To the design office,

We build machining centres and need an AC servo motor for their feed screws, some of which are vertical, so it needs a holding brake and an absolute encoder. We fit 6,000 a year. It must give 2.9 kW at 1,500 rpm (18.6 N m continuous), 45.1 N m at peak and 3,000 rpm at most. Our amplifier is of the 200 V class and supplies 24 A continuously and 56 A at peak.

It bolts to our existing mounts: a 180 mm square flange, a 114.3 h7 spigot 3.2 mm high, four 13.5 mm holes on a 200 mm circle, and a plain 35 mm shaft whose end stands 79 mm before the flange face. Behind that face we have 230 mm, and above the shaft's axis 160 mm with the connector capped. One fitter lifts it in, so 22 kg is the limit.

The coupling may load the shaft with 1,470 N sideways, 5 mm from its end, and 490 N along it either way. Bearings should last 15,000 hours at that load and rated speed. The brake must hold 40 N m without power, and release on 24 V less 10 %. For smooth creep feeds, cogging may not exceed 1 % of the continuous torque.

The motor sits in coolant spray and oil mist, in air up to 40 °C. We need IP67 except at the shaft opening, where oil must still be kept out. Our cables end in MIL-DTL-5015 plugs, size 22 with four contacts for power and size 10SL with two for the brake, and a ten-way encoder plug with 5 V, a serial pair and a 3.6 V backup cell. Position must survive a power cut.

We aim at a works cost of €520. You have the usual motor builder's machining, grinding, presswork, fabrication, winding and finishing, with foundries, forges, extruders, moulders, powder-metal firms and board houses within reach.

Regards,
Purchasing, machine tools

The designer's answer:

**What the shaft and the amplifier ask**

The side load acts 97 mm before the middle of the front bearing. With 130.5 mm between bearing centres, the front one carries 1,470 × 227.5 / 130.5 = 2,560 N, and about 40 N of rotor weight. The rear one carries 1,090 N. The brake must hold a vertical slide with no power, and the amplifier fixes current and voltage. Length is the scarce thing: stator, brake, bearing and encoder must share 230 mm.

**A short winding**

A distributed winding would give a smooth field, but its coil ends stand about 30 mm beyond the stack on each side. Coils wound on single teeth stand out 11.5 mm. The difference of 37 mm would take this 208 mm motor to 245 mm, so I choose tooth coils: twelve teeth and ten poles. Their cogging repeats 60 times a turn, against 24 for twelve and eight, and is weaker for it. I also crown the magnets to R30, so that the gap widens toward their edges.

The stator is 160 mm outside, 106 mm in the bore and 54 mm long. Continuous torque then needs a shear of 18.6 / (2π × 0.053² × 0.054) = 19.5 kPa in the gap, which is ordinary for this cooling. Each coil has 19 turns of 2.2 mm copper, with four in series per phase. With about 1 T in the gap, torque per amp is 1.5 × 76 × 0.933 × 1 × 0.106 × 0.054 × √2 = 0.86 N m. So 24 A gives 20.6 N m before losses. At 3,000 rpm the same constant means 156 V between leads, inside the 200 V class. A phase has about 13.5 m of wire, 0.086 ohm when hot, and the winding loses 3 × 24² × 0.086 = 149 W.

I split the stator into twelve segments, so each tooth is wound in the open. Laminations are stamped from 0.5 mm electrical steel with bonding varnish. Moulded PBT end insulators and folded polyester liners keep the wire off the steel. Filled epoxy carries heat to the frame and covers the winding's bare ends, since brake dust is close by.

Ten neodymium magnets, 6.5 mm thick, are bonded to flats on a stamped core. At 3,000 rpm each pulls outward with 0.058 × 0.0483 × 314² = 280 N, or 0.2 MPa on its bond. A 0.4 mm aramid wrap backs this up and leaves 0.6 mm of running gap.

**Frame and ends**

The cost target decides the frame. Milled from a 180 mm square billet 77 mm long, it would start at 6.7 kg and end near 1 kg. A 6063 extrusion gives the barrel, the ribs and the four tie-bolt holes in one section, leaving sawing, turning and tapping. It is shrunk over the stator at 180 °C with 0.225 to 0.265 mm of grip. At 120 °C about 0.04 mm remains: 17 MPa of hoop stress, 1.6 MPa on the seat, and at a friction of 0.1 roughly 300 N m before it slips. That holds for a stator of exactly 160.05 mm; its tolerance has still to be set.

The front bracket has a solid 18 mm flange, too thick for pressure die casting, so it is A356 from a gravity die. The rear housing and encoder cover have thin walls and wells for leads. At this volume A380 die castings repay their tools. Fits are machined afterwards, and the outsides behind the front bracket painted.

**Bearings and shaft**

A sealed 6209 sits in front and is the fixed bearing, held by a circlip on the shaft and a stamped retainer in the bracket. A 6206 at the rear floats against a wave washer of 180 N, so the shaft can grow with heat. The worst case is a vertical motor, shaft down, with a 490 N outward pull, which adds to the washer and to 60 N of rotor weight: 730 N along and 2,560 N across make an equivalent load of about 2,800 N. With a rating of 31.5 kN, life is (31.5 / 2.8)³ × 10⁶ / (60 × 1,500) = 15,800 hours. An O-ring in the rear seat stops the floating ring from creeping round.

The C45 shaft is most stressed where 35 mm meets the shoulder: 1,470 N × 71 mm on 4,210 mm³ is 25 MPa. Even a notch factor of 4 makes only 100 MPa, against some 200 for C45 in rotating bending. Stainless balance rings sit at both ends of the core.

**A brake round the rear bearing**

A permanent-magnet brake has little backlash, but its coil must cancel the magnet, so it releases only within a band of current. I take a spring-applied one, which any sufficient voltage opens. Putting the bearing behind it would cost nearly 20 mm, almost all the spare length. Instead the bearing sits inside the brake body's 72 mm bore.

Six springs of 259 N press the armature on a disc that rubs between 97 and 117 mm diameter. At a low friction of 0.28 it holds 2 × 0.28 × 1,554 × 0.0535 = 46.6 N m; at the lining's usual 0.35, 58 N m. The coil has 880 turns. Hot and on 21.6 V it carries 0.5 A, which across a gap worn from 0.15 to 0.3 mm still pulls about 2,000 N, less what the steel takes, against the springs' 1,600 N.

The moulded phenolic disc floats on a hub of 24 teeth. The disc's opening clears the 62 mm bearing, so brake and rear housing come off together. Sintering forms the hub's teeth and keyway without cutting, which again serves the cost. The body is turned from steel tube. Armature and cover plate are cut from plate and ground, and turned spacers set the gap.

**Reading position without backlash**

The encoder has its own die-cast housing, two small bearings and a ground stainless shaft. That shaft's 1 in 10 taper is drawn into the motor shaft by an M4 screw. A stamped spring leaf stops the housing from turning, and yields to run-out and to axial tolerance. A glass disc turns between a lamp and a detector board, inside a moulded dust ring. On the main board, the backup cell feeds only a sleeping controller and two magnetic latches that count turns.

**Leads and seals**

The 24 coil ends are soldered into a ring-shaped board, which joins them in star and carries a keyed socket under the power well. Three AWG 12 leads run from there to the receptacle. The earth lead has its own screw on bare metal. The brake's two leads plug into its body, and the encoder's harness stays behind the rear wall. Every lead has slack, so a receptacle can be lifted and unplugged.

O-rings seal the three housing joints and die-cut nitrile gaskets the receptacles. A 45 × 62 × 8 lip seal with its open side toward the machine keeps oil out.

**Putting it together**

Segments are wound, joined and wired; the frame is shrunk on and the stator potted. Only then is the frame's rear spigot finished, because the stator stretches it. The rotor is built with its rear bearing and pressed into the front bracket's bearing. A jig guides it into the stator against the magnets' pull. The rear housing, with its brake held open on 24 V, slides on next. Encoder, cover and power receptacle come last. For service, a long set screw replaces the encoder's M4 screw, and a jacking screw pushes on it to free the taper. The zero must then be stored again.

**Check against the brief**

- Flange, spigot, holes and shaft end: met, as given.
- Length behind the face: met, 208 mm. Height above the axis: met, 144 mm over the cap.
- Mass: met, 19.2 kg.
- Continuous torque and power: to be tested in 40 °C air. The winding should stay near 120 °C, but that depends on how well the mount takes heat.
- Peak torque: to be tested. 0.86 N m per amp gives 48 N m at 56 A, and I expect about 46 once heat and saturation take their share, a thin margin over 45.1. A field calculation with hot magnets must confirm it, or the stack must grow.
- 3,000 rpm: to be tested; 156 V leaves room under 200 V, but the winding's inductive drop isn't worked out.
- Shaft loads: met by calculation. Bearing life: 15,800 hours of fatigue life with the shaft down and the thrust outward, a thin margin over 15,000; the sealed grease's life must be calculated too.
- Brake: 46.6 N m by calculation, against 40; holding and release at 21.6 V to be tested. The steel may take 400 N of the pull at most, to be checked first.
- Cogging: to be tested; I expect at most 0.16 N m peak to peak, under 1 %.
- IP67 and the oil seal: to be tested.
- Connectors: met for power and brake; please tell us whether your encoder plug fits the CM10 receptacle. Position through a power cut: to be tested.
- Cost: not costed; parts and labour must be priced against €520. The extruded frame, die castings, stampings and sintered hub serve it.

Some weak spots stay open. The braked shaft can rock by about 0.7 degrees. Bearing seats are plain aluminium without steel liners; if the front ring creeps in its warm seat on test, it needs one. There is no temperature sensor in the winding; one must be added unless you confirm that the amplifier guards it by current. The encoder boards may reach about 100 °C at top speed, so their chips and lamp must be 125 °C grades, which the parts list doesn't name yet. The JST connectors there and in the brake are rated to 85 °C and must be replaced.

design.py (build123d, millimetres) builds the pieces and their assembly, and ends with product, the parts list, where each made piece names the folder of its shop programs. Its other words: bodies: what moves as one, the first standing still; joins: how the copies of a body hold; joints: a tree, each at 0 in the pose drawn; after: joints that move first; flexible: thin and springy; stops: copies that meet at the end of a range; springs: their two ends; cables: drawn only; order: each copy with the way it comes from, and how far; show: about six seconds of the product at work; stands: false if it is held, hung or bolted down; mounted: what a wall, door or bench holds; part_of: the larger machine; yearly: how many are made in a year; spec: the ratings, loads, sizes and flows of such a product; drives: what moves each axis; tools: tool points with their payload; tolerances: datums, sizes and fits that matter, by piece. Part 1 of 3:

FILE: design.py
"""AC servo motor, 2.9 kW at 1500 rpm, 180 mm flange, with oil seal, holding brake and serial encoder.

Pieces are built on the motor's axis Z, which points rearward from the flange face; Y is up.
Angles are seen from the rear. Profiles are lists of (radius, depth) or (radius, depth, corner radius).
"""
import functools
import math

from build123d import *


# ---- Stations along the axis
TIP, SHOULDER, FLANGE_T, SEAM = -79, -3, 18, 87
COVER_SEAT, BACK, END = 170, 172, 208
STOCK, FRONT_STOCK = 0.5, 1  # on cast faces that are machined
DRAFT = 1
SLOPE = math.tan(math.radians(DRAFT))
PLAY, BRAKE_PLAY, TIGHT = 0.04, 0.1, 0.01  # on the diameters of the brake's hub and register and of pressed bearing seats
REGISTER_PLAY, REGISTER_FIT = 0.01, [-0.02, 0.01]  # the two spigots that line up the bearings are 0 to 0.03 under size, in H7 bores

# ---- Front bracket: a 180 servo flange with a 114.3 h7 spigot and four 13.5 holes on a 200 circle
FLANGE, DIAGONAL, CORNER_R = 180, 230, 20
SPIGOT_D, SPIGOT_H = 114.3, 3.2
MOUNT_R, MOUNT_D, MOUNT_AT = 100, 13.5, 45
JACK_R, JACK_AT = 101, 53
BOLT_R, BOLT_HOLE, TIE_AT, REAR_SCREW_AT = 92, 11, 30, 60
NOTCH_W, NOTCH_DEEP = 19, 12
RELIEF_R, RELIEF_DEEP = (61.5, 77), 0.5
POCKET_R, POCKET_FLOOR, BOSS_R, BOSS_FACE = 51.5, 9.5, 37.5, 3
PAD_FACE, PAD_SPAN, PAD_AT, WINDOW_CORNER, WINDOW_BLEND = 4.5, 22, 30, 2.5, 1.5
SEAL_D, SEAL_W, SEAL_MOUTH, SEAL_STEP = 62, 8, 67, 0.4
SEAL_STOP_D = 59.5  # the lugs of the DIN 471 circlip pass here while it is spread over the shaft
FRONT_BEARING, FRONT_BEARING_Z = (45, 85, 19), 13.5  # 6209
HUB_END = FRONT_BEARING_Z + FRONT_BEARING[2]
HUB_FACE = HUB_END - 0.15  # the bearing stands proud, so that the retainer clamps the narrowest one too
HUB_R, RETAINER_R, WEB_BACK, PLATE_BACK = 52, 47.5, 20, 13
REGISTER_D, REGISTER_END, REGISTER_IN = 158, 23.5, 75.5
RETAINER_D, RETAINER_BORE, RETAINER_T, RETAINER_THREAD = 105, 78, 2, 12
CORD, GROOVE_W, GROOVE_DEEP = 1.5, 2, 1.15  # O-ring grooves
FRONT_GROOVE_R, REAR_GROOVE, COVER_GROOVE_R = 82.75, 89, 61.75

# ---- Frame
BARREL_R, RIB_IN, RIB_OUT, RIB_TOP = 87.5, 36, 54, 89
FRAME_SPIGOT_D, FRAME_END, FRAME_THREAD = 168, 95, 21
RING_LEAD = (0.55, 1.6)  # the slope of 19 degrees that an O-ring meets
LABEL_W, LABEL_Z = 28, (35, 73)

# ---- Rear housing
RING_R, LUG_END, SHELL_R, RIB_END, REAR_RIB_W = 88.5, 99, 83, 167, 19.5
RIB_ENDS = ((0, 125), (90, RIB_END))  # the pair at the sides, then top and bottom
ROOM_R, FLOOR, BRAKE_SEAT, SEAT_R = 79.3, 166.5, 166, 50
REAR_BEARING, REAR_BEARING_Z = (30, 62, 16), 145.5  # 6206
REAR_HUB_D, REAR_HUB_Z, WASHER_SEAT = 72, 145, 164
CREEP_GROOVE = REAR_BEARING_Z + (REAR_BEARING[2] - GROOVE_W) / 2  # an O-ring here keeps the floating outer ring from creeping round
PLATEAU_D, SHAFT_HOLE, INNER_SCREW_R = 116, 28, 41
BRAKE_SCREW_AT, DOWEL_AT, DOWEL, DOWEL_PLAY = 90, 270, (4, 10), 0.2
COVER_SCREW_R, COVER_SCREW_AT, COVER_THREAD = 76, 45, 9
EARTH_X, EARTH_Y, EARTH_Z, EARTH_SPOT, EARTH_STEP = 7, 85, 120.5, 9, 115.5  # on a step in the power well
FIN_X, FIN_W, FIN_TOP = 28, 4.5, 83
BLOCK_W, BLOCK_STEP, BLOCK_TOP_W, BLOCK_TOP, BLOCK_END = 47, 102.5, 43, 112, 129
POWER_Z, POWER_TAIL, POWER_WELL, POWER_LEDGE = 108, 31.7, 35.5, (88.5, 99)
SIGNAL_PAD_W, SIGNAL_WELL, BRAKE_PAD_TOP, BRAKE_PAD_END, BRAKE_PLUG_Z = 30, 17, 87, 163, 148
# Receptacles to MIL-DTL-5015: size 22 for power, the flange of size 10SL for brake and encoder
POWER_FLANGE, POWER_HOLES, POWER_FLANGE_T, POWER_SHELL, POWER_TOP, POWER_PINS = 41.3, 31.75, 3, 34.9, 134, 11.2
SIGNAL_FLANGE, SIGNAL_HOLES, SIGNAL_FLANGE_T, SIGNAL_H = 25.4, 18.26, 2.5, 17
GASKET_T, GASKET_FITTED, M3_THREAD, SIGNAL_THREAD, CUP_END = 1, 0.8, 7.5, 5.5, 12
CAP_D, CAP_BORE, CAP_TOP, CAP_NIPPLE = 37.2, 34.1, 141, 144

# ---- Encoder cover
COVER_R, COVER_WALL, COVER_RIM_R, COVER_RIM_T, COVER_PAD_TOP, ENCODER_PLUG_Z = 61.5, 3.8, 65, 5, 65.5, 191

# ---- Stator: twelve segments
TEETH, FIRST_TOOTH, SHEET, SHEETS, STACK_Z = 12, 15, 0.5, 108, 39
STACK = SHEET * SHEETS
STATOR_D, BORE_D, TOOTH_W, YOKE_X, YOKE_KNEE = 160, 106, 15, 72.5, 15
# The frame is shrunk on at 180 C. Its seat is bored to 160 U7, which grips the 160.05 stator by 0.225 to 0.265 when cold and by 0.04 or more at 120 C.
STATOR_OVER, SEAT_FIT = 0.05, [-0.215, -0.175]  # the seat is drawn as the stator stretches it
CLOCK_PIN, CLOCK_GROOVE, CLOCK_AT = (2, 20), 2.1, FIRST_TOOTH + 240  # half in the frame, half in a segment's back
SHOE_ROOT, SHOE_EDGE, SHOE_W = 55.4, 53.2, 23
TONGUE_AT, TONGUE_R, PEG_X, PEG_HOLE = 77.5, 1, 75.5, 3
LINER_T, LINER_BEND, LINER_LAP = 0.25, 0.5, 2.5  # the liner laps the insulator at each end of the stack
COPPER, WIRE, LAY, TURNS, ROWS, COIL_BEND, COIL_RISE = 2.2, 2.3, 2.4, 19, 7, 3.4, 5.5  # WIRE is over the enamel
COIL_X, COIL_SIDE = YOKE_X - LINER_T - WIRE / 2 - 0.1, TOOTH_W / 2 + LINER_T + WIRE / 2 + 0.05
START_LEAD, END_ASIDE, LEAD_H, CHEEK_H, CHEEK_T, CHEEK_GAP, FOOT_T = (74, -4), 0.3, 14, 11.5, 1.6, 19, 2.6
BOARD_T, WIRING_R, WIRING_Z = 1.6, (55, 77.5), STACK_Z + STACK + CHEEK_H
POTTING_R, POTTING_Z, POTTING_END = (53.5, 78.5), REGISTER_END + 0.5, WIRING_Z + BOARD_T + 2.5
PHASE_PIN, PHASE_PADS = 2.4, {"U": (7, 66), "V": (0, 66), "W": (-7, 66)}
PHASE_SOCKET, PHASE_SOCKET_Y, PHASE_NOSE, PHASE_GRIP = (21.5, 14, 8.3), 62.5, (19, 7, 5.8), 6

# ---- Rotor
SHAFT_D, SHAFT_END, COLLAR_D, CORE_SEAT_D, NECK_D, SPLINE_SEAT_D = 35, 165, 54, 50, 44, 35
CENTRE_DRILL, CENTRE_CONE, CENTRE_DEEP = 2.5, 5, 7
POLES, CORE_FLAT, MAGNET_R, MAGNET_W, WRAP_T = 10, 45.5, 52, 26, 0.4
CROWN_R = 30  # the gap widens toward a magnet's edges, which keeps cogging under 1% of the rated torque
CORE_HOLE_R, CORE_HOLE_D, CORE_KEY_W, CORE_KEY_DEEP = 36, 4, 8, 2.8
BALANCE_D, BALANCE_T, GRIP = 84, 3, 0.06  # core and balance rings are shrunk on
BALANCE_BORE, BALANCE_FIT = 49.97, [-0.012, 0.013]  # 50 P7: tighter than the core, since the hot stainless rings grow more than the shaft
KEY, KEY_DEEP, CORE_KEY_CORNER = (10, 8, 22), 5, 2.1  # DIN 6885 A
CLIPS = {45: (42.5, 1.75), 35: (33, 1.5), 30: (28.6, 1.5), 8: (7.6, 0.8)}  # DIN 471: groove and thickness
TAPER_D, TAPER, TAPER_DEEP, TAPER_MOUTH, TAPER_THREAD = 7.6, 1 / 10, 13, 10, 24  # the encoder's seat, sized at the shaft's end

# ---- Brake
BRAKE_D, BRAKE_L, COIL_GROOVE, COIL_DEEP, COIL_SKIN, LEAD_HOLE = 140, 30, (46, 57), 22, 0.5, 8
AIR_GAP, ARMATURE_T, BRAKE_PLATE_T, PLATE_BORE = 0.15, 7.8, 4.8, 74
DISC_D, LINING_BORE, DISC_T, DISC_RELIEF = 117, 97, 8, 0.8  # only the disc's rim rubs
POST_R, POST_AT, SPACER_D, SPACER_BORE, POST_PLAY, M6_THREAD = 64.5, 30, 10, 6.3, 0.2, 12
SPRINGS, SPRING_R, SPRING_D, SPRING_WIRE, SPRING_FITTED, SPRING_FREE, SPRING_POCKET = 6, 63.5, 10, 2, 22, 27.7, 10.5
SPLINES, SPLINE_ROOT, SPLINE_TIP, SPLINE_Z, SPLINE_L = 24, 32, 36, 110, 24  # the rear bearing passes through the disc's teeth
SPLINE_PLAY, SPLINE_LEAD = (0.16, 0.08), 1.5  # the disc's teeth have draft
BRAKE_SOCKET, BRAKE_SOCKET_Y, BRAKE_PLUG = (5.9, 4.5, 6), 61, (4.8, 3.4, 6.8)  # JST PH, two ways
BRAKE_Z = BRAKE_SEAT - BRAKE_L
ARMATURE_Z = BRAKE_Z - AIR_GAP - ARMATURE_T
DISC_Z = ARMATURE_Z - DISC_T
SPACER_L = BRAKE_Z - DISC_Z

# ---- Encoder
ENCODER_D, DECK, DECK_T, ENCODER_HUB_D, ENCODER_HUB_Z, EAR_D, EAR_END = 66, 182.5, 3.5, 23, 170.5, 10, 185.5
LEAF_Z, LEAF_T, LEAF_SCREW_R, LEAF_AT, LEAF_RING, STRAP_X, STRAP_W = 177, 0.3, 45, 15, (15, 31), 36, 3
SPINDLE_BORE, SPINDLE_END, JACK_THREAD, TURN_MAGNET = 4.2, 192.5, 8, (8, 14, 3)
SMALL_BEARING, SMALL_BEARING_Z = (8, 16, 5), 171.5  # 688
BOND = 0.02  # the two outer rings are bonded in, since the warm housing would lose a press fit
PILLAR_R, PILLAR_AT, PILLAR_D, MAIN_BOARD_Z = 27.5, 60, 6, 194
GLASS_D, GLASS_BORE, GLASS_T, GLASS_Z, TRACK_R = 44, 10, 1, 185, 18.5
DETECTOR_T, DETECTOR_X, DETECTOR_W, DETECTOR_SCREW = 1, (12.5, 30.5), 30, (22.8, 11.3)
HEADER_X, HEADER_PINS, HEADER_PITCH = 26.5, 8, 1.27
DUST_WALL, LAMP_Z, LAMP_CAN, LAMP_FLANGE, SOCKET_Y, SCREW_WAY = 1.8, 192.8, 4.7, 5.4, 23, 8
LEAF_SEATS, EAR_AT, EAR_Z = (LEAF_SCREW_R, 2, LEAF_AT), LEAF_AT + 90, LEAF_Z + LEAF_T


def polar(r, angle):
    return r * math.cos(math.radians(angle)), r * math.sin(math.radians(angle))


def circle_of(r, count, first=0):
    return [polar(r, first + 360 * k / count) for k in range(count)]


def outline(points, plane=Plane.XY):
    """A face through points; a third number rounds that corner."""
    with BuildSketch(plane) as sketch:
        Polygon(*[p[:2] for p in points], align=None)
        for p in points:
            if len(p) > 2:
                fillet(sketch.vertices().sort_by_distance((*p[:2], 0))[0], p[2])
    return sketch.sketch


def profile(points):
    return outline(points, Plane.XZ)


def band(inner, outer, start, end):
    return profile([(inner, start), (outer, start), (outer, end), (inner, end)])


def discs(d, places, plane=Plane.XY):
    with BuildSketch(plane) as sketch:
        with Locations(*places):
            Circle(d / 2)
    return sketch.sketch


def at(z):
    return Plane.XY.offset(z)


def top_face(y, z):
    """The plane of a receptacle's seat, facing up."""
    return Plane((0, y, z), x_dir=(1, 0, 0), z_dir=(0, 1, 0))


def square_of(side):
    return [(x * side / 2, y * side / 2) for x in (-1, 1) for y in (-1, 1)]


def tapped_hole(d, pitch, depth, plane):
    """A blind thread under a plane: the thread at its major diameter, then the tap drill and its point."""
    core, drilled = (d - pitch) / 2, depth + 3 * pitch
    with BuildPart() as hole:
        revolve(profile([(0, 0), (d / 2, 0), (d / 2, -depth), (core, -depth), (core, -drilled), (0, -drilled - 0.36 * core)]), Axis.Z)
    return hole.part.moved(plane.location)


def tapped_holes(d, pitch, depth, plane, places):
    return [tapped_hole(d, pitch, depth, plane.shift_origin(plane.from_local_coords(p))) for p in places]


def rib_outlines(z, first):
    """Four flat-topped ribs, one on each side of the square, round the screws at that angle."""
    x = math.copysign((RIB_IN + RIB_OUT) / 2, 45 - first)
    with BuildSketch(at(z)) as sketch:
        with PolarLocations(0, 4):
            with Locations((RIB_TOP, x)):
                RectangleRounded(27, RIB_OUT - RIB_IN, 2, align=(Align.MAX, Align.CENTER))
        Circle(ROOM_R + 0.5, mode=Mode.SUBTRACT)
    return sketch.sketch


# ================================================================ Housings
FRONT_PARTING = FLANGE_T + FRONT_STOCK
SEAL_END = BOSS_FACE + SEAL_W
SPIGOT_CUT = [(SPIGOT_D / 2 - 0.4, -SPIGOT_H), (SPIGOT_D / 2, 0.4 - SPIGOT_H), (SPIGOT_D / 2, 0, 0.5), (DIAGONAL / 2 + 1, 0)]
SEAL_CUT = [(SEAL_MOUTH / 2 + SEAL_STEP, BOSS_FACE), (SEAL_MOUTH / 2, BOSS_FACE + SEAL_STEP), (SEAL_D / 2 + 0.5, BOSS_FACE + SEAL_STEP),
            (SEAL_D / 2, BOSS_FACE + SEAL_STEP + 1), (SEAL_D / 2, SEAL_END, 0.5), (SEAL_STOP_D / 2, SEAL_END)]
BEARING_CUT = [(FRONT_BEARING[1] / 2 + 0.6, HUB_FACE), (FRONT_BEARING[1] / 2, HUB_FACE - 0.6), (FRONT_BEARING[1] / 2, FRONT_BEARING_Z, 0.5),
               (RETAINER_BORE / 2, FRONT_BEARING_Z), (RETAINER_BORE / 2, FRONT_BEARING_Z - 1, 0.5), (SEAL_STOP_D / 2, FRONT_BEARING_Z - 1),
               (SEAL_STOP_D / 2, SEAL_END)]
REGISTER_R = (REGISTER_D - REGISTER_PLAY) / 2
REGISTER_CUT = [(REGISTER_R - 0.5, REGISTER_END), (REGISTER_R, REGISTER_END - 0.8), (REGISTER_R, FLANGE_T, 0.5), (DIAGONAL / 2 + 1, FLANGE_T)]


def pocket_windows():
    """Three windows with round corners and a blended floor; the pads stand between them."""
    with BuildPart() as windows:
        with BuildSketch(at(PAD_FACE)) as mouth:
            Circle(POCKET_R - 0.6)
            Circle(BOSS_R + 0.3, mode=Mode.SUBTRACT)
            with PolarLocations(0, 3, PAD_AT):
                Polygon((0, 0), polar(FLANGE, -PAD_SPAN / 2), polar(FLANGE, PAD_SPAN / 2), align=None, mode=Mode.SUBTRACT)
            fillet(mouth.vertices(), WINDOW_CORNER)
        extrude(amount=POCKET_FLOOR - PAD_FACE, taper=4)
        fillet(windows.edges().group_by(Axis.Z)[-1], WINDOW_BLEND)
    return windows.part


@functools.cache
def front_bracket_casting():
    """A gravity die casting, since the flange is solid."""
    with BuildPart() as casting:
        with BuildSketch(at(FRONT_PARTING)) as flange:
            Rectangle(FLANGE, FLANGE)
            Circle(DIAGONAL / 2, mode=Mode.INTERSECT)
            fillet(flange.vertices(), CORNER_R)
        extrude(amount=-FRONT_PARTING - FRONT_STOCK, taper=DRAFT)
        revolve(band(0, REGISTER_IN + 1, -1, FRONT_PARTING), Axis.Z, mode=Mode.SUBTRACT)
        seal_core, bearing_core = SEAL_D / 2 - FRONT_STOCK, FRONT_BEARING[1] / 2 - FRONT_STOCK
        revolve(profile([
            (seal_core, BOSS_FACE), (BOSS_R, BOSS_FACE, 0.6), (BOSS_R + 0.1, PAD_FACE), (POCKET_R - 0.4, PAD_FACE), (POCKET_R, -SPIGOT_H, 0.6),
            (SPIGOT_D / 2 + FRONT_STOCK, -SPIGOT_H), (SPIGOT_D / 2 + FRONT_STOCK + 0.2, -FRONT_STOCK), (REGISTER_R + FRONT_STOCK + 0.2, -FRONT_STOCK),
            (REGISTER_R + FRONT_STOCK + 0.2, FRONT_PARTING),
            (REGISTER_R + FRONT_STOCK, REGISTER_END), (REGISTER_IN, REGISTER_END), (REGISTER_IN - 0.8, PLATE_BACK, 2), (HUB_R + 8, PLATE_BACK, 3),
            (HUB_R + 0.6, WEB_BACK + 1, 5), (HUB_R, HUB_END + FRONT_STOCK), (bearing_core, HUB_END + FRONT_STOCK),
            (bearing_core - 0.6, FRONT_BEARING_Z + FRONT_STOCK, 1), (seal_core - 1.8, FRONT_BEARING_Z + FRONT_STOCK), (seal_core - 2, SEAL_END - FRONT_STOCK),
            (seal_core - 0.4, SEAL_END - FRONT_STOCK, 0.8)]), Axis.Z)
        revolve(profile([(RELIEF_R[0] - 0.2, -FRONT_STOCK), (RELIEF_R[0] + 0.2, RELIEF_DEEP), (RELIEF_R[1] - 0.2, RELIEF_DEEP),
                         (RELIEF_R[1] + 0.2, -FRONT_STOCK)]), Axis.Z, mode=Mode.SUBTRACT)
        add(pocket_windows(), mode=Mode.SUBTRACT)
        # ribs between hub and rim
        with BuildSketch(at(PLATE_BACK - 0.5)):
            with PolarLocations((POCKET_R + REGISTER_IN + 1) / 2, 6, PAD_AT):
                Rectangle(REGISTER_IN - POCKET_R + 2, 9)
        extrude(amount=WEB_BACK - PLATE_BACK - 1.5, taper=3)
        # notches for the heads of the tie bolts
        with BuildSketch(at(NOTCH_DEEP)):
            with PolarLocations(0, 4):
                with Locations(Vector(polar(BOLT_R, TIE_AT)) + (10, 0)):
                    SlotCenterToCenter(20, NOTCH_W - 0.6)
        extrude(amount=-NOTCH_DEEP - FRONT_STOCK, taper=-1.5, mode=Mode.SUBTRACT)
        extrude(discs(MOUNT_D - 2.2, circle_of(MOUNT_R, 4, MOUNT_AT), at(-FRONT_STOCK)), FRONT_PARTING + FRONT_STOCK, taper=1.5, mode=Mode.SUBTRACT)
    return casting.part


def make_front_bracket():
    with BuildPart() as bracket:
        add(front_bracket_casting())
        revolve(profile([*SPIGOT_CUT, (SPIGOT_CUT[-1][0], -5), (SPIGOT_CUT[0][0], -5)]), Axis.Z, mode=Mode.SUBTRACT)
        revolve(profile([*REGISTER_CUT, (REGISTER_CUT[-1][0], 25), (REGISTER_CUT[0][0], 25)]), Axis.Z, mode=Mode.SUBTRACT)
        revolve(band(FRONT_GROOVE_R - GROOVE_W / 2, FRONT_GROOVE_R + GROOVE_W / 2, FLANGE_T - GROOVE_DEEP, FLANGE_T), Axis.Z, mode=Mode.SUBTRACT)
        revolve(band(0, RETAINER_D, HUB_FACE, HUB_END + FRONT_STOCK), Axis.Z, mode=Mode.SUBTRACT)
        revolve(profile([(0, BOSS_FACE), *SEAL_CUT, *BEARING_CUT[-2::-1], (0, HUB_FACE)]), Axis.Z, mode=Mode.SUBTRACT)
        extrude(discs(MOUNT_D, circle_of(MOUNT_R, 4, MOUNT_AT)), FLANGE_T, mode=Mode.SUBTRACT)
        extrude(discs(BOLT_HOLE, circle_of(BOLT_R, 4, TIE_AT)), FLANGE_T, mode=Mode.SUBTRACT)
        extrude(discs(6, circle_of(JACK_R, 4, JACK_AT)), FLANGE_T, mode=Mode.SUBTRACT)
        extrude(discs(7, circle_of(JACK_R, 4, JACK_AT)), 1, taper=45, mode=Mode.SUBTRACT)
        add(tapped_holes(5, 0.8, RETAINER_THREAD, at(HUB_FACE), circle_of(RETAINER_R, 3, PAD_AT)), mode=Mode.SUBTRACT)
    return bracket.part


FRAME_SPIGOT_R = (FRAME_SPIGOT_D - REGISTER_PLAY) / 2
FRAME_SPIGOT_CUT = [(FRAME_SPIGOT_R - 0.5, FRAME_END), (FRAME_SPIGOT_R, FRAME_END - 0.8), (FRAME_SPIGOT_R, SEAM, 0.5), (DIAGONAL / 2 - 7, SEAM)]
FRAME_BORE_CUT = [(STATOR_D / 2 + 0.6, FRAME_END), (STATOR_D / 2, FRAME_END - 1), (STATOR_D / 2, STACK_Z), (REGISTER_D / 2, STACK_Z),
                  (REGISTER_D / 2, FLANGE_T + 1), (REGISTER_D / 2 + 0.6, FLANGE_T)]


def frame_section():
    """The extruded section: a barrel with eight ribs, four of them hollow for the tie bolts, and a groove for the stator's pin."""
    with BuildSketch() as section:
        Circle(BARREL_R)
        add([rib_outlines(0, TIE_AT), rib_outlines(0, REAR_SCREW_AT)])
        fillet([v for v in section.vertices() if abs(math.hypot(v.X, v.Y) - BARREL_R) < 0.01 and min(abs(v.X), abs(v.Y)) > 1], 2)
        Circle(REGISTER_D / 2 - 1, mode=Mode.SUBTRACT)
        with PolarLocations(BOLT_R, 4, TIE_AT):
            Circle(BOLT_HOLE / 2, mode=Mode.SUBTRACT)
        with PolarLocations(STATOR_D / 2 - 2, 1, CLOCK_AT):
            SlotCenterToCenter(4, CLOCK_GROOVE, mode=Mode.SUBTRACT)
    return section.sketch


def make_frame():
    with BuildPart() as frame:
        extrude(frame_section().moved(Pos(0, 0, FLANGE_T)), FRAME_END - FLANGE_T, dir=(0, 0, 1))
        revolve(profile([*FRAME_SPIGOT_CUT, (FRAME_SPIGOT_CUT[-1][0], FRAME_END)]), Axis.Z, mode=Mode.SUBTRACT)
        revolve(band(FRAME_SPIGOT_D / 2 - GROOVE_DEEP, BARREL_R, REAR_GROOVE, REAR_GROOVE + GROOVE_W), Axis.Z, mode=Mode.SUBTRACT)
        revolve(profile([(0, FRAME_END), *FRAME_BORE_CUT, (0, FLANGE_T)]), Axis.Z, mode=Mode.SUBTRACT)
        add(tapped_holes(10, 1.5, FRAME_THREAD, at(SEAM), circle_of(BOLT_R, 4, REAR_SCREW_AT)), mode=Mode.SUBTRACT)
    return frame.part


REAR_PARTING = SEAM - STOCK
TIE_THREAD, SOCKET_END, CORED_D, BOSS_W, HUB_GROOVE = 18, FRAME_END + 0.5, 8, 9.4, (25, 34, 169.5)


def rear_housing_room():
    """What the die's core forms: the room for winding ends and brake, less the hub and the screw bosses."""
    hub, seat, bore = REAR_HUB_D / 2 + STOCK, REAR_BEARING[1] / 2 - STOCK, SHAFT_HOLE / 2
    with BuildPart() as room:
        revolve(profile([
            (0, REAR_PARTING), (FRAME_SPIGOT_D / 2 - STOCK, REAR_PARTING), (FRAME_SPIGOT_D / 2 - STOCK - 0.3, SOCKET_END - STOCK), (ROOM_R, SOCKET_END - STOCK),
            (ROOM_R - 1.3, FLOOR, 2.5), (SEAT_R + 0.5, FLOOR), (SEAT_R, BRAKE_SEAT - STOCK), (hub + 0.7, BRAKE_SEAT - STOCK, 1), (hub, REAR_HUB_Z),
            (seat, REAR_HUB_Z),
            (seat - 0.7, WASHER_SEAT - STOCK, 1), (seat - 5, WASHER_SEAT - STOCK), (seat - 7, FLOOR, 1.5), (bore, FLOOR), (bore - 0.3, BACK), (0, BACK)]), Axis.Z)
        # pins for the tie bolts' threads, and a flute under each of their ribs
        extrude(discs(CORED_D, circle_of(BOLT_R, 4, TIE_AT), at(REAR_PARTING)), TIE_THREAD + 5, taper=1.5)
        for turn, end in RIB_ENDS:
            extrude(discs(20, circle_of(SHELL_R - 10, 2, TIE_AT + turn + 4.5), at(SEAM + 1)), end - SEAM - 5.5, taper=DRAFT)
        with BuildSketch(at(FLOOR + 0.5)):
            with PolarLocations(COVER_SCREW_R + 5, 4, COVER_SCREW_AT):
                SlotCenterToCenter(10, BOSS_W)
        extrude(amount=-COVER_THREAD - 3, taper=3, mode=Mode.SUBTRACT)
    return room.part


def rear_housing_wells():
    """What the die's top slide forms: the ways for the leads under the two receptacles."""
    top = BLOCK_TOP + 5
    with BuildPart() as wells:
        with BuildSketch(top_face(top, POWER_Z)) as mouth:
            Rectangle(POWER_WELL, POWER_WELL)
            with Locations(*square_of(POWER_HOLES + 4)):
                RectangleRounded(10.4, 10.4, 3, mode=Mode.SUBTRACT)
            fillet([v for v in mouth.vertices() if max(abs(v.X), abs(v.Y)) > POWER_WELL / 2 - 0.01], 1.5)
        extrude(amount=ROOM_R - 6 - top, taper=1.2)
        # a ledge closes it off from the socket
        with BuildSketch(top_face(POWER_LEDGE[0], POWER_LEDGE[1])):
            Rectangle(BLOCK_W, 10, align=(Align.CENTER, Align.MIN))
        extrude(amount=-20, taper=-2, mode=Mode.SUBTRACT)
        # the step for the earth screw
        with BuildSketch(top_face(EARTH_Y + STOCK, EARTH_STEP)):
            with Locations((EARTH_X - EARTH_SPOT / 2 - 0.5, 0)):
                RectangleRounded(BLOCK_W / 2, 16, 3, align=(Align.MIN, Align.MAX))
        extrude(amount=-20, taper=-2, mode=Mode.SUBTRACT)
        extrude(discs(SIGNAL_WELL + 1.4, [(0, 0)], top_face(top, BRAKE_PLUG_Z)), ROOM_R - 4 - top, taper=1.5)
    return wells.part


def rear_housing_skin():
    with BuildPart() as skin:
        ring_end, shell_end = RING_R - SLOPE * (LUG_END - REAR_PARTING), SHELL_R - SLOPE * (COVER_SEAT - LUG_END)
        revolve(profile([(0, REAR_PARTING), (RING_R, REAR_PARTING), (ring_end, LUG_END), (SHELL_R, LUG_END, 1.5), (shell_end, COVER_SEAT + STOCK, 3),
                         (PLATEAU_D / 2 + STOCK + 0.2, COVER_SEAT + STOCK), (PLATEAU_D / 2 + STOCK, BACK), (HUB_GROOVE[1], BACK),
                         (HUB_GROOVE[1] - 1, HUB_GROOVE[2], 1.5), (HUB_GROOVE[0] + 2, HUB_GROOVE[2], 1.5), (HUB_GROOVE[0], BACK), (0, BACK)]), Axis.Z)
        # two bosses for the encoder's leaf
        extrude(discs(BOSS_W, circle_of(*LEAF_SEATS), at(BACK)), LEAF_Z + STOCK - BACK, taper=3)
        # short lugs for the rear screws, and ribs for the tie bolts, of which the top and the bottom one run on to the back
        for first, count, turn, end in ((REAR_SCREW_AT, 4, 0, LUG_END), *((TIE_AT, 2, *rib) for rib in RIB_ENDS)):
            x = math.copysign((RIB_IN + RIB_OUT) / 2, 45 - first)
            with BuildSketch(at(REAR_PARTING)):
                with PolarLocations(0, count, turn):
                    with Locations((FLANGE / 2, x)):
                        RectangleRounded(34, REAR_RIB_W, 2, align=(Align.MAX, Align.CENTER))
            extrude(amount=end - REAR_PARTING, taper=DRAFT)
        # the connector block in two widths, the brake receptacle's pad behind it, and the fin
        for x, width, top, end in ((0, BLOCK_W, BLOCK_STEP, BLOCK_END), (0, BLOCK_TOP_W, BLOCK_TOP + 1.3, BLOCK_END),
                                   (0, SIGNAL_PAD_W + 1, BRAKE_PAD_TOP + 1.8, BRAKE_PAD_END)):
            with BuildSketch(at(REAR_PARTING)):
                with Locations((x, top)):
                    Rectangle(width, top - 70, align=(Align.CENTER, Align.MAX))
            extrude(amount=end - REAR_PARTING, taper=DRAFT)
        with BuildSketch(at(LUG_END - 1)):
            with Locations((FIN_X, FIN_TOP)):
                RectangleRounded(FIN_W, 12, 1.6, align=(Align.CENTER, Align.MAX))
        extrude(amount=COVER_SEAT - 2 - LUG_END, taper=DRAFT)
    return skin.part


@functools.cache
def rear_housing_casting():
    pocket = outline([(SHELL_R - 6.5, RIB_IN + 4, 3), (FLANGE / 2 - 4.5, RIB_IN + 4, 3), (FLANGE / 2 - 4.5, RIB_OUT - 4, 3), (SHELL_R - 14, RIB_OUT - 4, 2.5)])
    with BuildPart() as casting:
        add(rear_housing_skin())
        add([rear_housing_room(), rear_housing_wells()], mode=Mode.SUBTRACT)
        extrude(discs(CORED_D, circle_of(BOLT_R, 4, REAR_SCREW_AT), at(LUG_END)), REAR_PARTING - LUG_END, taper=1.5, mode=Mode.SUBTRACT)
        # the ribs are cored from behind
        for turn, end in RIB_ENDS:
            with BuildSketch(at(end)):
                with PolarLocations(0, 2, turn):
                    add(pocket)
            extrude(amount=SEAM + TIE_THREAD + 8.5 - end, taper=1.5, mode=Mode.SUBTRACT)
    return casting.part


SOCKET_CUT = [(FRAME_SPIGOT_D / 2 + RING_LEAD[0], SEAM), (FRAME_SPIGOT_D / 2, SEAM + RING_LEAD[1]), (FRAME_SPIGOT_D / 2, SOCKET_END)]


def make_rear_housing():
    hub, seat = (REAR_HUB_D - BRAKE_PLAY) / 2, REAR_BEARING[1] / 2
    with BuildPart() as housing:
        add(rear_housing_casting())
        # front: joint face and socket, the brake's register and seat, the bearing seat and its O-ring groove
        revolve(profile([(0, SEAM - 1), (DIAGONAL / 2 + 5, SEAM - 1), (DIAGONAL / 2 + 5, SEAM), *SOCKET_CUT, (0, SOCKET_END)]), Axis.Z, mode=Mode.SUBTRACT)
        revolve(profile([(hub - 0.5, REAR_HUB_Z), (hub, REAR_HUB_Z + 0.5), (hub, BRAKE_SEAT), (SEAT_R + 2, BRAKE_SEAT), (SEAT_R + 2, REAR_HUB_Z)]), Axis.Z,
                mode=Mode.SUBTRACT)
        revolve(profile([(0, REAR_HUB_Z), (seat + 0.5, REAR_HUB_Z), (seat, REAR_HUB_Z + 0.5), (seat, WASHER_SEAT), (0, WASHER_SEAT)]), Axis.Z,
                mode=Mode.SUBTRACT)
        revolve(band(0, seat + GROOVE_DEEP, CREEP_GROOVE, CREEP_GROOVE + GROOVE_W), Axis.Z, mode=Mode.SUBTRACT)
        # rear: the leaf's seats, the cover's pilot, seat and O-ring groove
        extrude(discs(BOSS_W, circle_of(*LEAF_SEATS), at(LEAF_Z)), STOCK, mode=Mode.SUBTRACT)
        revolve(profile([(PLATEAU_D / 2 - 0.6, BACK), (PLATEAU_D / 2 - 0.1, BACK - 0.5), (PLATEAU_D / 2 - 0.1, COVER_SEAT), (RING_R, COVER_SEAT),
                         (RING_R, BACK)]), Axis.Z, mode=Mode.SUBTRACT)
        revolve(band(COVER_GROOVE_R - GROOVE_W / 2, COVER_GROOVE_R + GROOVE_W / 2, COVER_SEAT - GROOVE_DEEP, COVER_SEAT), Axis.Z, mode=Mode.SUBTRACT)
        extrude(discs(BOLT_HOLE, circle_of(BOLT_R, 4, REAR_SCREW_AT), at(SEAM)), LUG_END - SEAM, mode=Mode.SUBTRACT)
        extrude(discs(6.6, circle_of(INNER_SCREW_R, 3, BRAKE_SCREW_AT), at(BRAKE_SEAT)), BACK - BRAKE_SEAT, mode=Mode.SUBTRACT)
        extrude(discs(DOWEL[0], [polar(INNER_SCREW_R, DOWEL_AT)], at(BRAKE_SEAT)), BACK - BRAKE_SEAT, mode=Mode.SUBTRACT)
        extrude(discs(4, circle_of(*LEAF_SEATS), at(BRAKE_SEAT)), LEAF_Z - BRAKE_SEAT, mode=Mode.SUBTRACT)
        add(tapped_holes(4, 0.7, COVER_THREAD, at(COVER_SEAT), circle_of(COVER_SCREW_R, 4, COVER_SCREW_AT)), mode=Mode.SUBTRACT)
        add(tapped_holes(10, 1.5, TIE_THREAD, -at(SEAM), [(x, -y) for x, y in circle_of(BOLT_R, 4, TIE_AT)]), mode=Mode.SUBTRACT)
        # the earth point: spot-faced to bare metal, and tapped through
        extrude(discs(EARTH_SPOT, [(EARTH_X, 0)], top_face(EARTH_Y, EARTH_Z)), STOCK, mode=Mode.SUBTRACT)
        extrude(discs(4, [(EARTH_X, 0)], top_face(EARTH_Y, EARTH_Z)), ROOM_R - 3 - EARTH_Y, mode=Mode.SUBTRACT)
        # top: the seats of the two receptacles
        for top, start, end, z, holes, thread in ((BLOCK_TOP, SEAM, BLOCK_END, POWER_Z, POWER_HOLES, M3_THREAD),
                (BRAKE_PAD_TOP, BLOCK_END + 2, BRAKE_PAD_END, BRAKE_PLUG_Z, SIGNAL_HOLES, SIGNAL_THREAD)):
            with Locations((0, top, start)):
                Box(BLOCK_W, 3, end - start, align=(Align.CENTER, Align.MIN, Align.MIN), mode=Mode.SUBTRACT)
            add(tapped_holes(3, 0.5, thread, top_face(top, z), square_of(holes)), mode=Mode.SUBTRACT)
    return housing.part


COVER_PARTING = COVER_SEAT - STOCK


def cover_room():
    with BuildPart() as room:
        revolve(profile([(0, COVER_PARTING), (PLATEAU_D / 2 - STOCK, COVER_PARTING), (PLATEAU_D / 2 - STOCK - 0.9, END - COVER_WALL, 2.5),
                         (0, END - COVER_WALL)]), Axis.Z)
    return room.part


def cover_well():
    with BuildPart() as well:
        extrude(discs(SIGNAL_WELL + 0.4, [(0, 0)], top_face(COVER_PAD_TOP + 5, ENCODER_PLUG_Z)), PLATEAU_D / 2 - 9 - COVER_PAD_TOP, taper=1.5)
    return well.part


@functools.cache
def encoder_cover_casting():
    with BuildPart() as casting:
        with BuildSketch(at(COVER_PARTING)) as rim:
            Circle(COVER_RIM_R)
            with PolarLocations(COVER_SCREW_R - 7, 4, COVER_SCREW_AT):
                SlotCenterToCenter(14, 11)
            fillet([v for v in rim.vertices() if abs(math.hypot(v.X, v.Y) - COVER_RIM_R) < 0.01 and min(abs(v.X), abs(v.Y)) > 1], 5)
        extrude(amount=COVER_RIM_T + STOCK, taper=2)
        revolve(profile([(0, COVER_SEAT), (COVER_R + 2, COVER_SEAT), (COVER_R + 2, COVER_SEAT + COVER_RIM_T), (COVER_R, COVER_SEAT + COVER_RIM_T, 1.5),
                         (COVER_R - 1, END, 5), (0, END)]), Axis.Z)
        with BuildSketch(at(COVER_PARTING)):
            with Locations((0, COVER_PAD_TOP + 1.2)):
                Rectangle(SIGNAL_PAD_W, 20, align=(Align.CENTER, Align.MAX))
        extrude(amount=END - COVER_PARTING, taper=DRAFT)
        add([cover_room(), cover_well()], mode=Mode.SUBTRACT)
    return casting.part


def make_encoder_cover():
    with BuildPart() as cover:
        add(encoder_cover_casting())
        revolve(profile([(0, COVER_PARTING), (RING_R, COVER_PARTING), (RING_R, COVER_SEAT), (PLATEAU_D / 2, COVER_SEAT), (PLATEAU_D / 2, BACK + 0.5),
                         (0, BACK + 0.5)]), Axis.Z, mode=Mode.SUBTRACT)
        extrude(discs(4.5, circle_of(COVER_SCREW_R, 4, COVER_SCREW_AT), at(COVER_SEAT)), COVER_RIM_T, mode=Mode.SUBTRACT)
        with Locations((0, COVER_PAD_TOP, COVER_SEAT)):
            Box(SIGNAL_PAD_W, 3, END - COVER_SEAT, align=(Align.CENTER, Align.MIN, Align.MIN), mode=Mode.SUBTRACT)
        add(tapped_holes(3, 0.5, SIGNAL_THREAD, top_face(COVER_PAD_TOP, ENCODER_PLUG_Z), square_of(SIGNAL_HOLES)), mode=Mode.SUBTRACT)
    return cover.part


def make_bearing_retainer():
    """Clamps the front bearing's outer ring"""
    with BuildPart() as retainer:
        revolve(band(RETAINER_BORE / 2, RETAINER_D / 2, 0, RETAINER_T), Axis.Z)
        extrude(discs(5.5, circle_of(RETAINER_R, 3, PAD_AT)), RETAINER_T, mode=Mode.SUBTRACT)
    return retainer.part


POWER_GASKET, SIGNAL_GASKET = (POWER_FLANGE, POWER_TAIL + 0.3, POWER_HOLES), (SIGNAL_PAD_W - 2, SIGNAL_WELL - 1, SIGNAL_HOLES)


def make_gasket(side, bore, holes):
    """Drawn as cut; the receptacle squeezes it by a fifth."""
    with BuildPart() as gasket:
        with BuildSketch():
            RectangleRounded(side, side, 3)
            Circle(bore / 2, mode=Mode.SUBTRACT)
            with Locations(*square_of(holes)):
                Circle(1.6, mode=Mode.SUBTRACT)
        extrude(amount=GASKET_T)
    return gasket.part


# ================================================================ Stator (a tooth lies along X)
def both_sides(side):
    """An outline that is symmetric about the tooth's middle."""
    return outline([*[(x, -y, *r) for x, y, *r in side], *side[::-1]])


def stator_outline():
    """Beyond the coil the yoke turns inward, so that it is nowhere thinner than 6."""
    half, corner = 180 / TEETH, LINER_BEND + LINER_T
    side = [(BORE_D / 2 - 3, SHOE_W / 2), (SHOE_EDGE, SHOE_W / 2), (SHOE_ROOT, TOOTH_W / 2, corner), (YOKE_X, TOOTH_W / 2, corner), (YOKE_X, YOKE_KNEE, corner),
            polar(YOKE_X, half), polar(STATOR_D, half)]
    with BuildSketch() as sketch:
        add(both_sides(side))
        Circle((STATOR_D + STATOR_OVER) / 2, mode=Mode.INTERSECT)
        Circle(BORE_D / 2, mode=Mode.SUBTRACT)
        with Locations(polar(TONGUE_AT, half)):
            Circle(TONGUE_R)
        with Locations(polar(TONGUE_AT, -half)):
            Circle(TONGUE_R + 0.05, mode=Mode.SUBTRACT)
        with Locations((PEG_X, 0)):
            Circle(PEG_HOLE / 2, mode=Mode.SUBTRACT)
        with Locations((STATOR_D / 2, 0)):
            Circle(CLOCK_GROOVE / 2, mode=Mode.SUBTRACT)
    return sketch.sketch


def make_stator_lamination():
    with BuildPart() as lamination:
        extrude(stator_outline(), SHEET, dir=(0, 0, 1))
    return lamination.part


def liner_line():
    """The liner's outside: along the yoke from its joint, the tooth and the shoe."""
    knee, joint = Vector(YOKE_X, YOKE_KNEE), Vector(polar(YOKE_X, 180 / TEETH))
    return [tuple(joint + (knee - joint) * 0.1)[:2], (YOKE_X, YOKE_KNEE), (YOKE_X, TOOTH_W / 2), (SHOE_ROOT, TOOTH_W / 2), (SHOE_EDGE, SHOE_W / 2)]


LINER_L = STACK + 2 * LINER_LAP


def make_slot_liner():
    with BuildPart() as liner:
        with BuildSketch():
            with BuildLine():
                FilletPolyline(*liner_line(), radius=LINER_BEND + LINER_T)
                offset(amount=LINER_T, side=Side.RIGHT)
            make_face()
        extrude(amount=LINER_L, dir=(0, 0, 1))
    return liner.part


def make_tooth_insulator():
    """Covers the end of tooth, shoe and yoke, flush with the steel, so that the liners lap it; the coil's first lead comes in between the outer cheeks."""
    height, corner, inner = COIL_RISE - WIRE / 2 - 0.05, COIL_BEND - WIRE / 2 + 0.1, POTTING_R[0] + 0.2
    with BuildPart() as insulator:
        with BuildSketch(Plane.YZ.offset(SHOE_ROOT - 0.5)):
            add(outline([(-TOOTH_W / 2, 0), (TOOTH_W / 2, 0), (TOOTH_W / 2 - 0.1, height, corner), (0.1 - TOOTH_W / 2, height, corner)]))
        extrude(amount=YOKE_X - SHOE_ROOT + 1, dir=(1, 0, 0))
        extrude(both_sides([(inner, 4), (SHOE_EDGE - 0.6, SHOE_W / 2 - 1), (SHOE_EDGE + 0.5, SHOE_W / 2 - 1), (SHOE_ROOT - 0.05, TOOTH_W / 2)]),
                CHEEK_H, dir=(0, 0, 1), taper=0.75)
        extrude(both_sides([(YOKE_X, YOKE_KNEE + 1), (PEG_X + 0.5, YOKE_KNEE + 1), (PEG_X + 2.3, 6)]), FOOT_T, dir=(0, 0, 1), taper=1)
        with BuildSketch(at(FOOT_T)):
            with Locations(*[(YOKE_X + 0.1 + CHEEK_T / 2, y * (CHEEK_GAP / 2 + YOKE_KNEE) / 2) for y in (-1, 1)]):
                Rectangle(CHEEK_T, YOKE_KNEE - CHEEK_GAP / 2)
        extrude(amount=CHEEK_H - FOOT_T, taper=0.75)
        extrude(discs(PEG_HOLE - 0.1, [(PEG_X, 0)]), -2, taper=2)
    return insulator.part


def coil_path():
    """The wire's corners as (point, radius), turn on turn in three layers: it steps on across the rear end, and climbs a layer across the front end."""
    corners, row, layer = [((*START_LEAD, STACK + LEAD_H), 0), ((*START_LEAD, STACK + COIL_RISE), COIL_BEND)], 0, 0
    for turn in range(TURNS):
        x, before = COIL_X - LAY * row, LAY * layer
        layer += turn > 0 and row in (0, ROWS - 1) and layer < 2
        out = LAY * layer
        corners += [((x, COIL_SIDE + before, STACK + COIL_RISE + before), COIL_BEND + before), ((x, COIL_SIDE + before, -COIL_RISE - out), COIL_BEND + before),
                    ((x, -COIL_SIDE - out, -COIL_RISE - out), COIL_BEND + out), ((x, -COIL_SIDE - out, STACK + COIL_RISE + out), COIL_BEND + out)]
        row += (-1) ** layer
    (x, y, z), radius = corners[-2]
    return [*corners[:-2], ((x - END_ASIDE, y, z), radius), ((x - END_ASIDE, y, STACK + LEAD_H), 0)]


def coil_bends():
    """Each right-angled bend as (start, heading in, end, heading out, radius); the two rear corners share a turn's step."""
    path = coil_path()
    straights = [((a[0] + b[0]) / 2, Vector(0, b[1] - a[1], b[2] - a[2]).normalized()) for (a, _), (b, _) in zip(path, path[1:])]
    for ((_, y, z), radius), (x_in, before), (x_out, after) in zip(path[1:], straights, straights[1:]):
        yield Vector(x_in, y, z) - before * radius, before, Vector(x_out, y, z) + after * radius, after, radius


def make_stator_coil():
    (first, _), *_, (final, _) = coil_path()
    with BuildPart() as coil:
        with BuildLine() as wire:
            last = first
            for start, before, end, after, radius in coil_bends():
                Line(last, start)
                if start.X == end.X:
                    TangentArc(start, end, tangent=before)
                else:
                    turned = [(polar(radius, a), (end.X - start.X) * a / 90) for a in (15, 35, 55, 75)]
                    Spline(start, *[start + before * s + after * (radius - c) + (x, 0, 0) for (c, s), x in turned], end, tangents=(before, after))
                last = end
            Line(last, final)
        with BuildSketch(Plane(first)):
            Circle(WIRE / 2)
        sweep(path=wire.wire())
    return coil.part


def coil_ends(tooth):
    """Where the start and the finish of a coil pass the wiring board."""
    path = coil_path()
    return [tuple(Vector(p[0][:2]).rotate(Axis.Z, FIRST_TOOTH + 360 * tooth / TEETH))[:2] for p in (path[0], path[-1])]


COIL_ENDS, BOARD_BACK = [p for k in range(TEETH) for p in coil_ends(k)], WIRING_Z + BOARD_T


def make_stator_potting():
    """Resin in the slots, round the coils' ends and over the wiring board, so that no live metal is open to the brake's dust;
    between the turns it is left out"""
    coil_in, coil_w, knee_x = SHOE_ROOT - END_ASIDE, COIL_SIDE + 2 * LAY + WIRE / 2 + 0.1, YOKE_X - 3
    room = both_sides([(BORE_D / 2 - 3, SHOE_W / 2 + 0.3), (coil_in, SHOE_W / 2 + 0.3), (coil_in, coil_w), (knee_x, coil_w), (knee_x, YOKE_KNEE + 3.4),
                       (YOKE_X, YOKE_KNEE + 3.4), (START_LEAD[0] + WIRE / 2 + 0.1, YOKE_KNEE)])
    with BuildPart() as potting:
        revolve(profile([(POTTING_R[0], POTTING_Z), (REGISTER_D / 2, POTTING_Z), (REGISTER_D / 2, STACK_Z), (POTTING_R[1], STACK_Z + STACK),
                         (POTTING_R[1], POTTING_END), (POTTING_R[0], POTTING_END)]), Axis.Z)
        revolve(band(YOKE_X - 1, STATOR_D / 2, STACK_Z - FOOT_T - 0.1, STACK_Z + STACK + FOOT_T + 0.1), Axis.Z, mode=Mode.SUBTRACT)
        revolve(band(*WIRING_R, WIRING_Z, BOARD_BACK), Axis.Z, mode=Mode.SUBTRACT)
        with BuildSketch(at(WIRING_Z)):
            with PolarLocations(0, TEETH, FIRST_TOOTH):
                add(room)
        extrude(amount=STACK + 2 * CHEEK_H + 0.1, dir=(0, 0, -1), mode=Mode.SUBTRACT)
        extrude(discs(WIRE + 0.2, COIL_ENDS, at(BOARD_BACK)), LEAD_H - CHEEK_H - BOARD_T + 0.1, mode=Mode.SUBTRACT)
        # the socket stands in it, with its mouth free
        with Locations((0, PHASE_SOCKET_Y, BOARD_BACK)):
            Box(PHASE_SOCKET[0] + 0.1, STATOR_D, PHASE_SOCKET[2], align=(Align.CENTER, Align.MIN, Align.MIN), mode=Mode.SUBTRACT)
    return potting.part


def make_wiring_board():
    with BuildPart() as board:
        revolve(band(*WIRING_R, 0, BOARD_T), Axis.Z)
        extrude(discs(COPPER + 0.3, COIL_ENDS), BOARD_T, mode=Mode.SUBTRACT)
        extrude(discs(PHASE_PIN + 0.3, list(PHASE_PADS.values())), BOARD_T, mode=Mode.SUBTRACT)
    return board.part


# ================================================================ Rotor
BALANCE_Z = (STACK_Z - BALANCE_T, STACK_Z + STACK)
CORE_SEAT_END = BALANCE_Z[1] + BALANCE_T + 1.5
CLIP_Z = {45: FRONT_BEARING_Z - CLIPS[45][1], 35: SPLINE_Z + SPLINE_L, 30: REAR_BEARING_Z + REAR_BEARING[2], 8: SMALL_BEARING_Z - CLIPS[8][1]}
CLIP_GROOVES = {d: (CLIP_Z[d] - 0.1 * (d in (45, 8)), CLIP_Z[d] + CLIPS[d][1] + 0.1 * (d in (35, 30))) for d in CLIPS}
SEAT_RS = ((FRONT_BEARING[0] + TIGHT) / 2, (CORE_SEAT_D + GRIP) / 2, (SPLINE_SEAT_D - PLAY) / 2, (REAR_BEARING[0] + TIGHT) / 2)
SHAFT_FRONT = [(SHAFT_D / 2 - 0.8, TIP), (SHAFT_D / 2, TIP + 0.8), (SHAFT_D / 2, SHOULDER, 1.2), (SEAT_RS[0] - 0.6, SHOULDER), (SEAT_RS[0], SHOULDER + 1.2),
               (SEAT_RS[0], HUB_END, 0.9), (COLLAR_D / 2, HUB_END)]

SHAFT_REAR = [(SEAT_RS[3] - 0.5, SHAFT_END), (SEAT_RS[3], SHAFT_END - 0.5), (SEAT_RS[3], REAR_BEARING_Z, 0.6), (SEAT_RS[2] - 0.4, REAR_BEARING_Z),
              (SEAT_RS[2], REAR_BEARING_Z - 0.8),
              (SEAT_RS[2], SPLINE_Z, 0.6), (NECK_D / 2, SPLINE_Z), (NECK_D / 2, CORE_SEAT_END, 2), (SEAT_RS[1] - 0.5, CORE_SEAT_END),
              (SEAT_RS[1], CORE_SEAT_END - 1.2),
              (SEAT_RS[1], BALANCE_Z[0], 0.5), (COLLAR_D / 2, BALANCE_Z[0])]
KEY_Z, CORE_KEYWAY = SPLINE_Z + SPLINE_L / 2, (STACK_Z - 2.2, CORE_SEAT_END + 5)


def centre_hole(z, way):
    """DIN 332 A, going in from an end of the shaft."""
    cone = (CENTRE_CONE - CENTRE_DRILL) / 2 / math.tan(math.radians(30))
    return [(0, z + way * (CENTRE_DEEP + 0.75)), (CENTRE_DRILL / 2, z + way * CENTRE_DEEP), (CENTRE_DRILL / 2, z + way * cone), (CENTRE_CONE / 2, z)]


def taper_at(z):
    return TAPER_D / 2 + (z - SHAFT_END) * TAPER / 2, z


# The mouth of the encoder's seat is a cone of 60 degrees, and serves as the rear centre
TAPER_DRILL, TAPER_END = 6.2, SHAFT_END - TAPER_DEEP
MOUTH_DEEP = (TAPER_MOUTH - TAPER_D) / (2 * math.tan(math.radians(30)) - TAPER)
TAPER_SEAT = [(TAPER_MOUTH / 2, SHAFT_END), taper_at(SHAFT_END - MOUTH_DEEP), taper_at(TAPER_END), (TAPER_DRILL / 2, TAPER_END), (TAPER_DRILL / 2, TAPER_END - 1),
              (0, TAPER_END - 1 - 0.18 * TAPER_DRILL)]


def make_shaft():
    with BuildPart() as shaft:
        revolve(profile([*centre_hole(TIP, 1), *SHAFT_FRONT, *SHAFT_REAR[::-1], *TAPER_SEAT]), Axis.Z)
        add(tapped_hole(4, 0.7, TAPER_THREAD, at(SHAFT_END)), mode=Mode.SUBTRACT)
        for d in (45, 35, 30):
            revolve(band(CLIPS[d][0] / 2, d, *CLIP_GROOVES[d]), Axis.Z, mode=Mode.SUBTRACT)
        # keyways for the core and the brake hub
        with BuildSketch(top_face(CORE_SEAT_D / 2 - CORE_KEY_DEEP, sum(CORE_KEYWAY) / 2)):
            RectangleRounded(CORE_KEY_W, CORE_KEYWAY[1] - CORE_KEYWAY[0], CORE_KEY_CORNER)
        with BuildSketch(top_face(SPLINE_SEAT_D / 2 - KEY_DEEP, KEY_Z)):
            SlotOverall(KEY[2], KEY[0], rotation=90)
        extrude(amount=KEY_DEEP + 0.5, mode=Mode.SUBTRACT)
    return shaft.part


def rotor_outline():
    """Ten flats for the magnets with a pip between them, and a tongue in the bore"""
    edge, pip = MAGNET_W / 2 + 0.1, CORE_FLAT + 1.2
    pole = [(pip, -edge), (CORE_FLAT, -edge), (CORE_FLAT, edge), (pip, edge)]
    with BuildSketch() as sketch:
        Polygon(*[Vector(p).rotate(Axis.Z, 360 * k / POLES) for k in range(POLES) for p in pole], align=None)
        Circle(CORE_SEAT_D / 2, mode=Mode.SUBTRACT)
        with Locations((0, CORE_SEAT_D / 2 + 1)):
            RectangleRounded(CORE_KEY_W - 0.1, 2 * (CORE_KEY_DEEP + 0.7), 0.5)
        with PolarLocations(CORE_HOLE_R, POLES // 2, 90):
            Circle(CORE_HOLE_D / 2, mode=Mode.SUBTRACT)
    return sketch.sketch


def make_rotor_lamination():
    with BuildPart() as lamination:
        extrude(rotor_outline(), SHEET, dir=(0, 0, 1))
    return lamination.part


def make_balance_ring():
    with BuildPart() as ring:
        revolve(profile([(BALANCE_BORE / 2 + 0.5, 0), (BALANCE_D / 2, 0), (BALANCE_D / 2, BALANCE_T), (BALANCE_BORE / 2, BALANCE_T),
                         (BALANCE_BORE / 2, 0.5)]), Axis.Z)
    return ring.part


def make_magnet():
    with BuildPart() as magnet:
        with BuildSketch():
            with Locations((CORE_FLAT, 0)):
                Rectangle(10, MAGNET_W, align=(Align.MIN, Align.CENTER))
            with Locations((MAGNET_R - CROWN_R, 0)):
                Circle(CROWN_R, mode=Mode.INTERSECT)
        extrude(amount=STACK)
    return magnet.part


def make_rotor_wrap():
    """Lies on the crowns, and runs straight from one to the next."""
    with BuildPart() as wrap:
        for radius, mode in ((CROWN_R + WRAP_T, Mode.ADD), (CROWN_R, Mode.SUBTRACT)):
            with BuildSketch():
                RegularPolygon(MAGNET_R - CROWN_R, POLES)
                offset(amount=radius)
            extrude(amount=STACK, mode=mode)
    return wrap.part


def make_ring(inner, outer, length):
    with BuildPart() as ring:
        revolve(band(inner / 2, outer / 2, 0, length), Axis.Z)
    return ring.part


def make_key():
    with BuildPart() as key:
        with BuildSketch():
            SlotOverall(KEY[2], KEY[0], rotation=90)
        extrude(amount=KEY[1])
    return key.part


# ================================================================ Brake
def make_brake_body():
    bore, rim = REAR_HUB_D / 2, BRAKE_D / 2
    with BuildPart() as body:
        revolve(profile([(bore, 0), (rim, 0), (rim, BRAKE_L - 1), (rim - 1, BRAKE_L), (bore + 0.8, BRAKE_L), (bore, BRAKE_L - 0.8)]), Axis.Z)
        revolve(band(*COIL_GROOVE, 0, COIL_DEEP), Axis.Z, mode=Mode.SUBTRACT)
        extrude(discs(SPRING_POCKET, circle_of(SPRING_R, SPRINGS)), SPRING_FITTED - AIR_GAP, mode=Mode.SUBTRACT)
        extrude(discs(DOWEL[0] + DOWEL_PLAY, [polar(INNER_SCREW_R, DOWEL_AT)], at(BRAKE_L)), -DOWEL[1] / 2, mode=Mode.SUBTRACT)
        add(tapped_holes(6, 1, M6_THREAD, -at(0), circle_of(POST_R, 3, -POST_AT)), mode=Mode.SUBTRACT)
        add(tapped_holes(6, 1, M6_THREAD, at(BRAKE_L), circle_of(INNER_SCREW_R, 3, BRAKE_SCREW_AT)), mode=Mode.SUBTRACT)
        extrude(discs(LEAD_HOLE, [(0, 0)], lead_way(sum(COIL_GROOVE) / 2)), rim, mode=Mode.SUBTRACT)
    return body.part


BRAKE_PINS, BRAKE_PIN, BRAKE_NOSE_Z, BRAKE_TAIL = [(-1, 0), (1, 0)], 0.6, 1.2, 7


def lead_way(y):
    return top_face(y, BRAKE_PLUG_Z - BRAKE_Z)


def make_brake_coil():
    with BuildPart() as coil:
        revolve(band(COIL_GROOVE[0] + COIL_SKIN, COIL_GROOVE[1] - COIL_SKIN, 2 * COIL_SKIN, COIL_DEEP - COIL_SKIN), Axis.Z)
        extrude(discs(BRAKE_PIN, BRAKE_PINS, lead_way(BRAKE_SOCKET_Y)), -BRAKE_TAIL, mode=Mode.SUBTRACT)
    return coil.part


def make_brake_potting():
    with BuildPart() as potting:
        revolve(band(*COIL_GROOVE, COIL_SKIN, COIL_DEEP), Axis.Z)
        extrude(discs(LEAD_HOLE, [(0, 0)], lead_way(BRAKE_SOCKET_Y + 3)), sum(COIL_GROOVE) / 2 - BRAKE_SOCKET_Y)
        add([make_brake_coil(), make_brake_socket().moved(lead_way(BRAKE_SOCKET_Y).location)], mode=Mode.SUBTRACT)
        with Locations(lead_way(BRAKE_SOCKET_Y)):
            Box(*BRAKE_SOCKET, align=(Align.CENTER, Align.CENTER, Align.MIN), mode=Mode.SUBTRACT)
    return potting.part


def armature_outline():
    with BuildSketch() as sketch:
        Circle(BRAKE_D / 2)
        with PolarLocations(POST_R + 5, 3, POST_AT):
            SlotCenterToCenter(10, SPACER_D + POST_PLAY, mode=Mode.SUBTRACT)
        fillet([v for v in sketch.vertices() if math.hypot(v.X, v.Y) > BRAKE_D / 2 - 0.01 and abs(v.Y) > 1], 1.5)
        Circle(PLATE_BORE / 2, mode=Mode.SUBTRACT)
    return sketch.sketch


def make_brake_armature():
    with BuildPart() as armature:
        extrude(armature_outline(), ARMATURE_T, dir=(0, 0, 1))
    return armature.part


def make_brake_plate():
    with BuildPart() as plate:
        revolve(band(PLATE_BORE / 2, BRAKE_D / 2, 0, BRAKE_PLATE_T), Axis.Z)
        extrude(discs(6.6, circle_of(POST_R, 3, POST_AT)), BRAKE_PLATE_T, mode=Mode.SUBTRACT)
    return plate.part


def spline_outline(play=0.0, z=0.0):
    tooth = [(SPLINE_ROOT + play, -3 - play), (SPLINE_TIP + play, -1.5 - play), (SPLINE_TIP + play, 1.5 + play), (SPLINE_ROOT + play, 3 + play)]
    return outline([tuple(Vector(p).rotate(Axis.Z, 360 * k / SPLINES))[:2] for k in range(SPLINES) for p in tooth], at(z))


def disc_reliefs():
    """The web lies back from both rubbing faces."""
    r = LINING_BORE / 2
    return [profile([(0, face), (r, face), (r - abs(floor - face), floor), (0, floor)])
            for face, floor in ((0, DISC_RELIEF), (DISC_T + STOCK, DISC_T - DISC_RELIEF))]
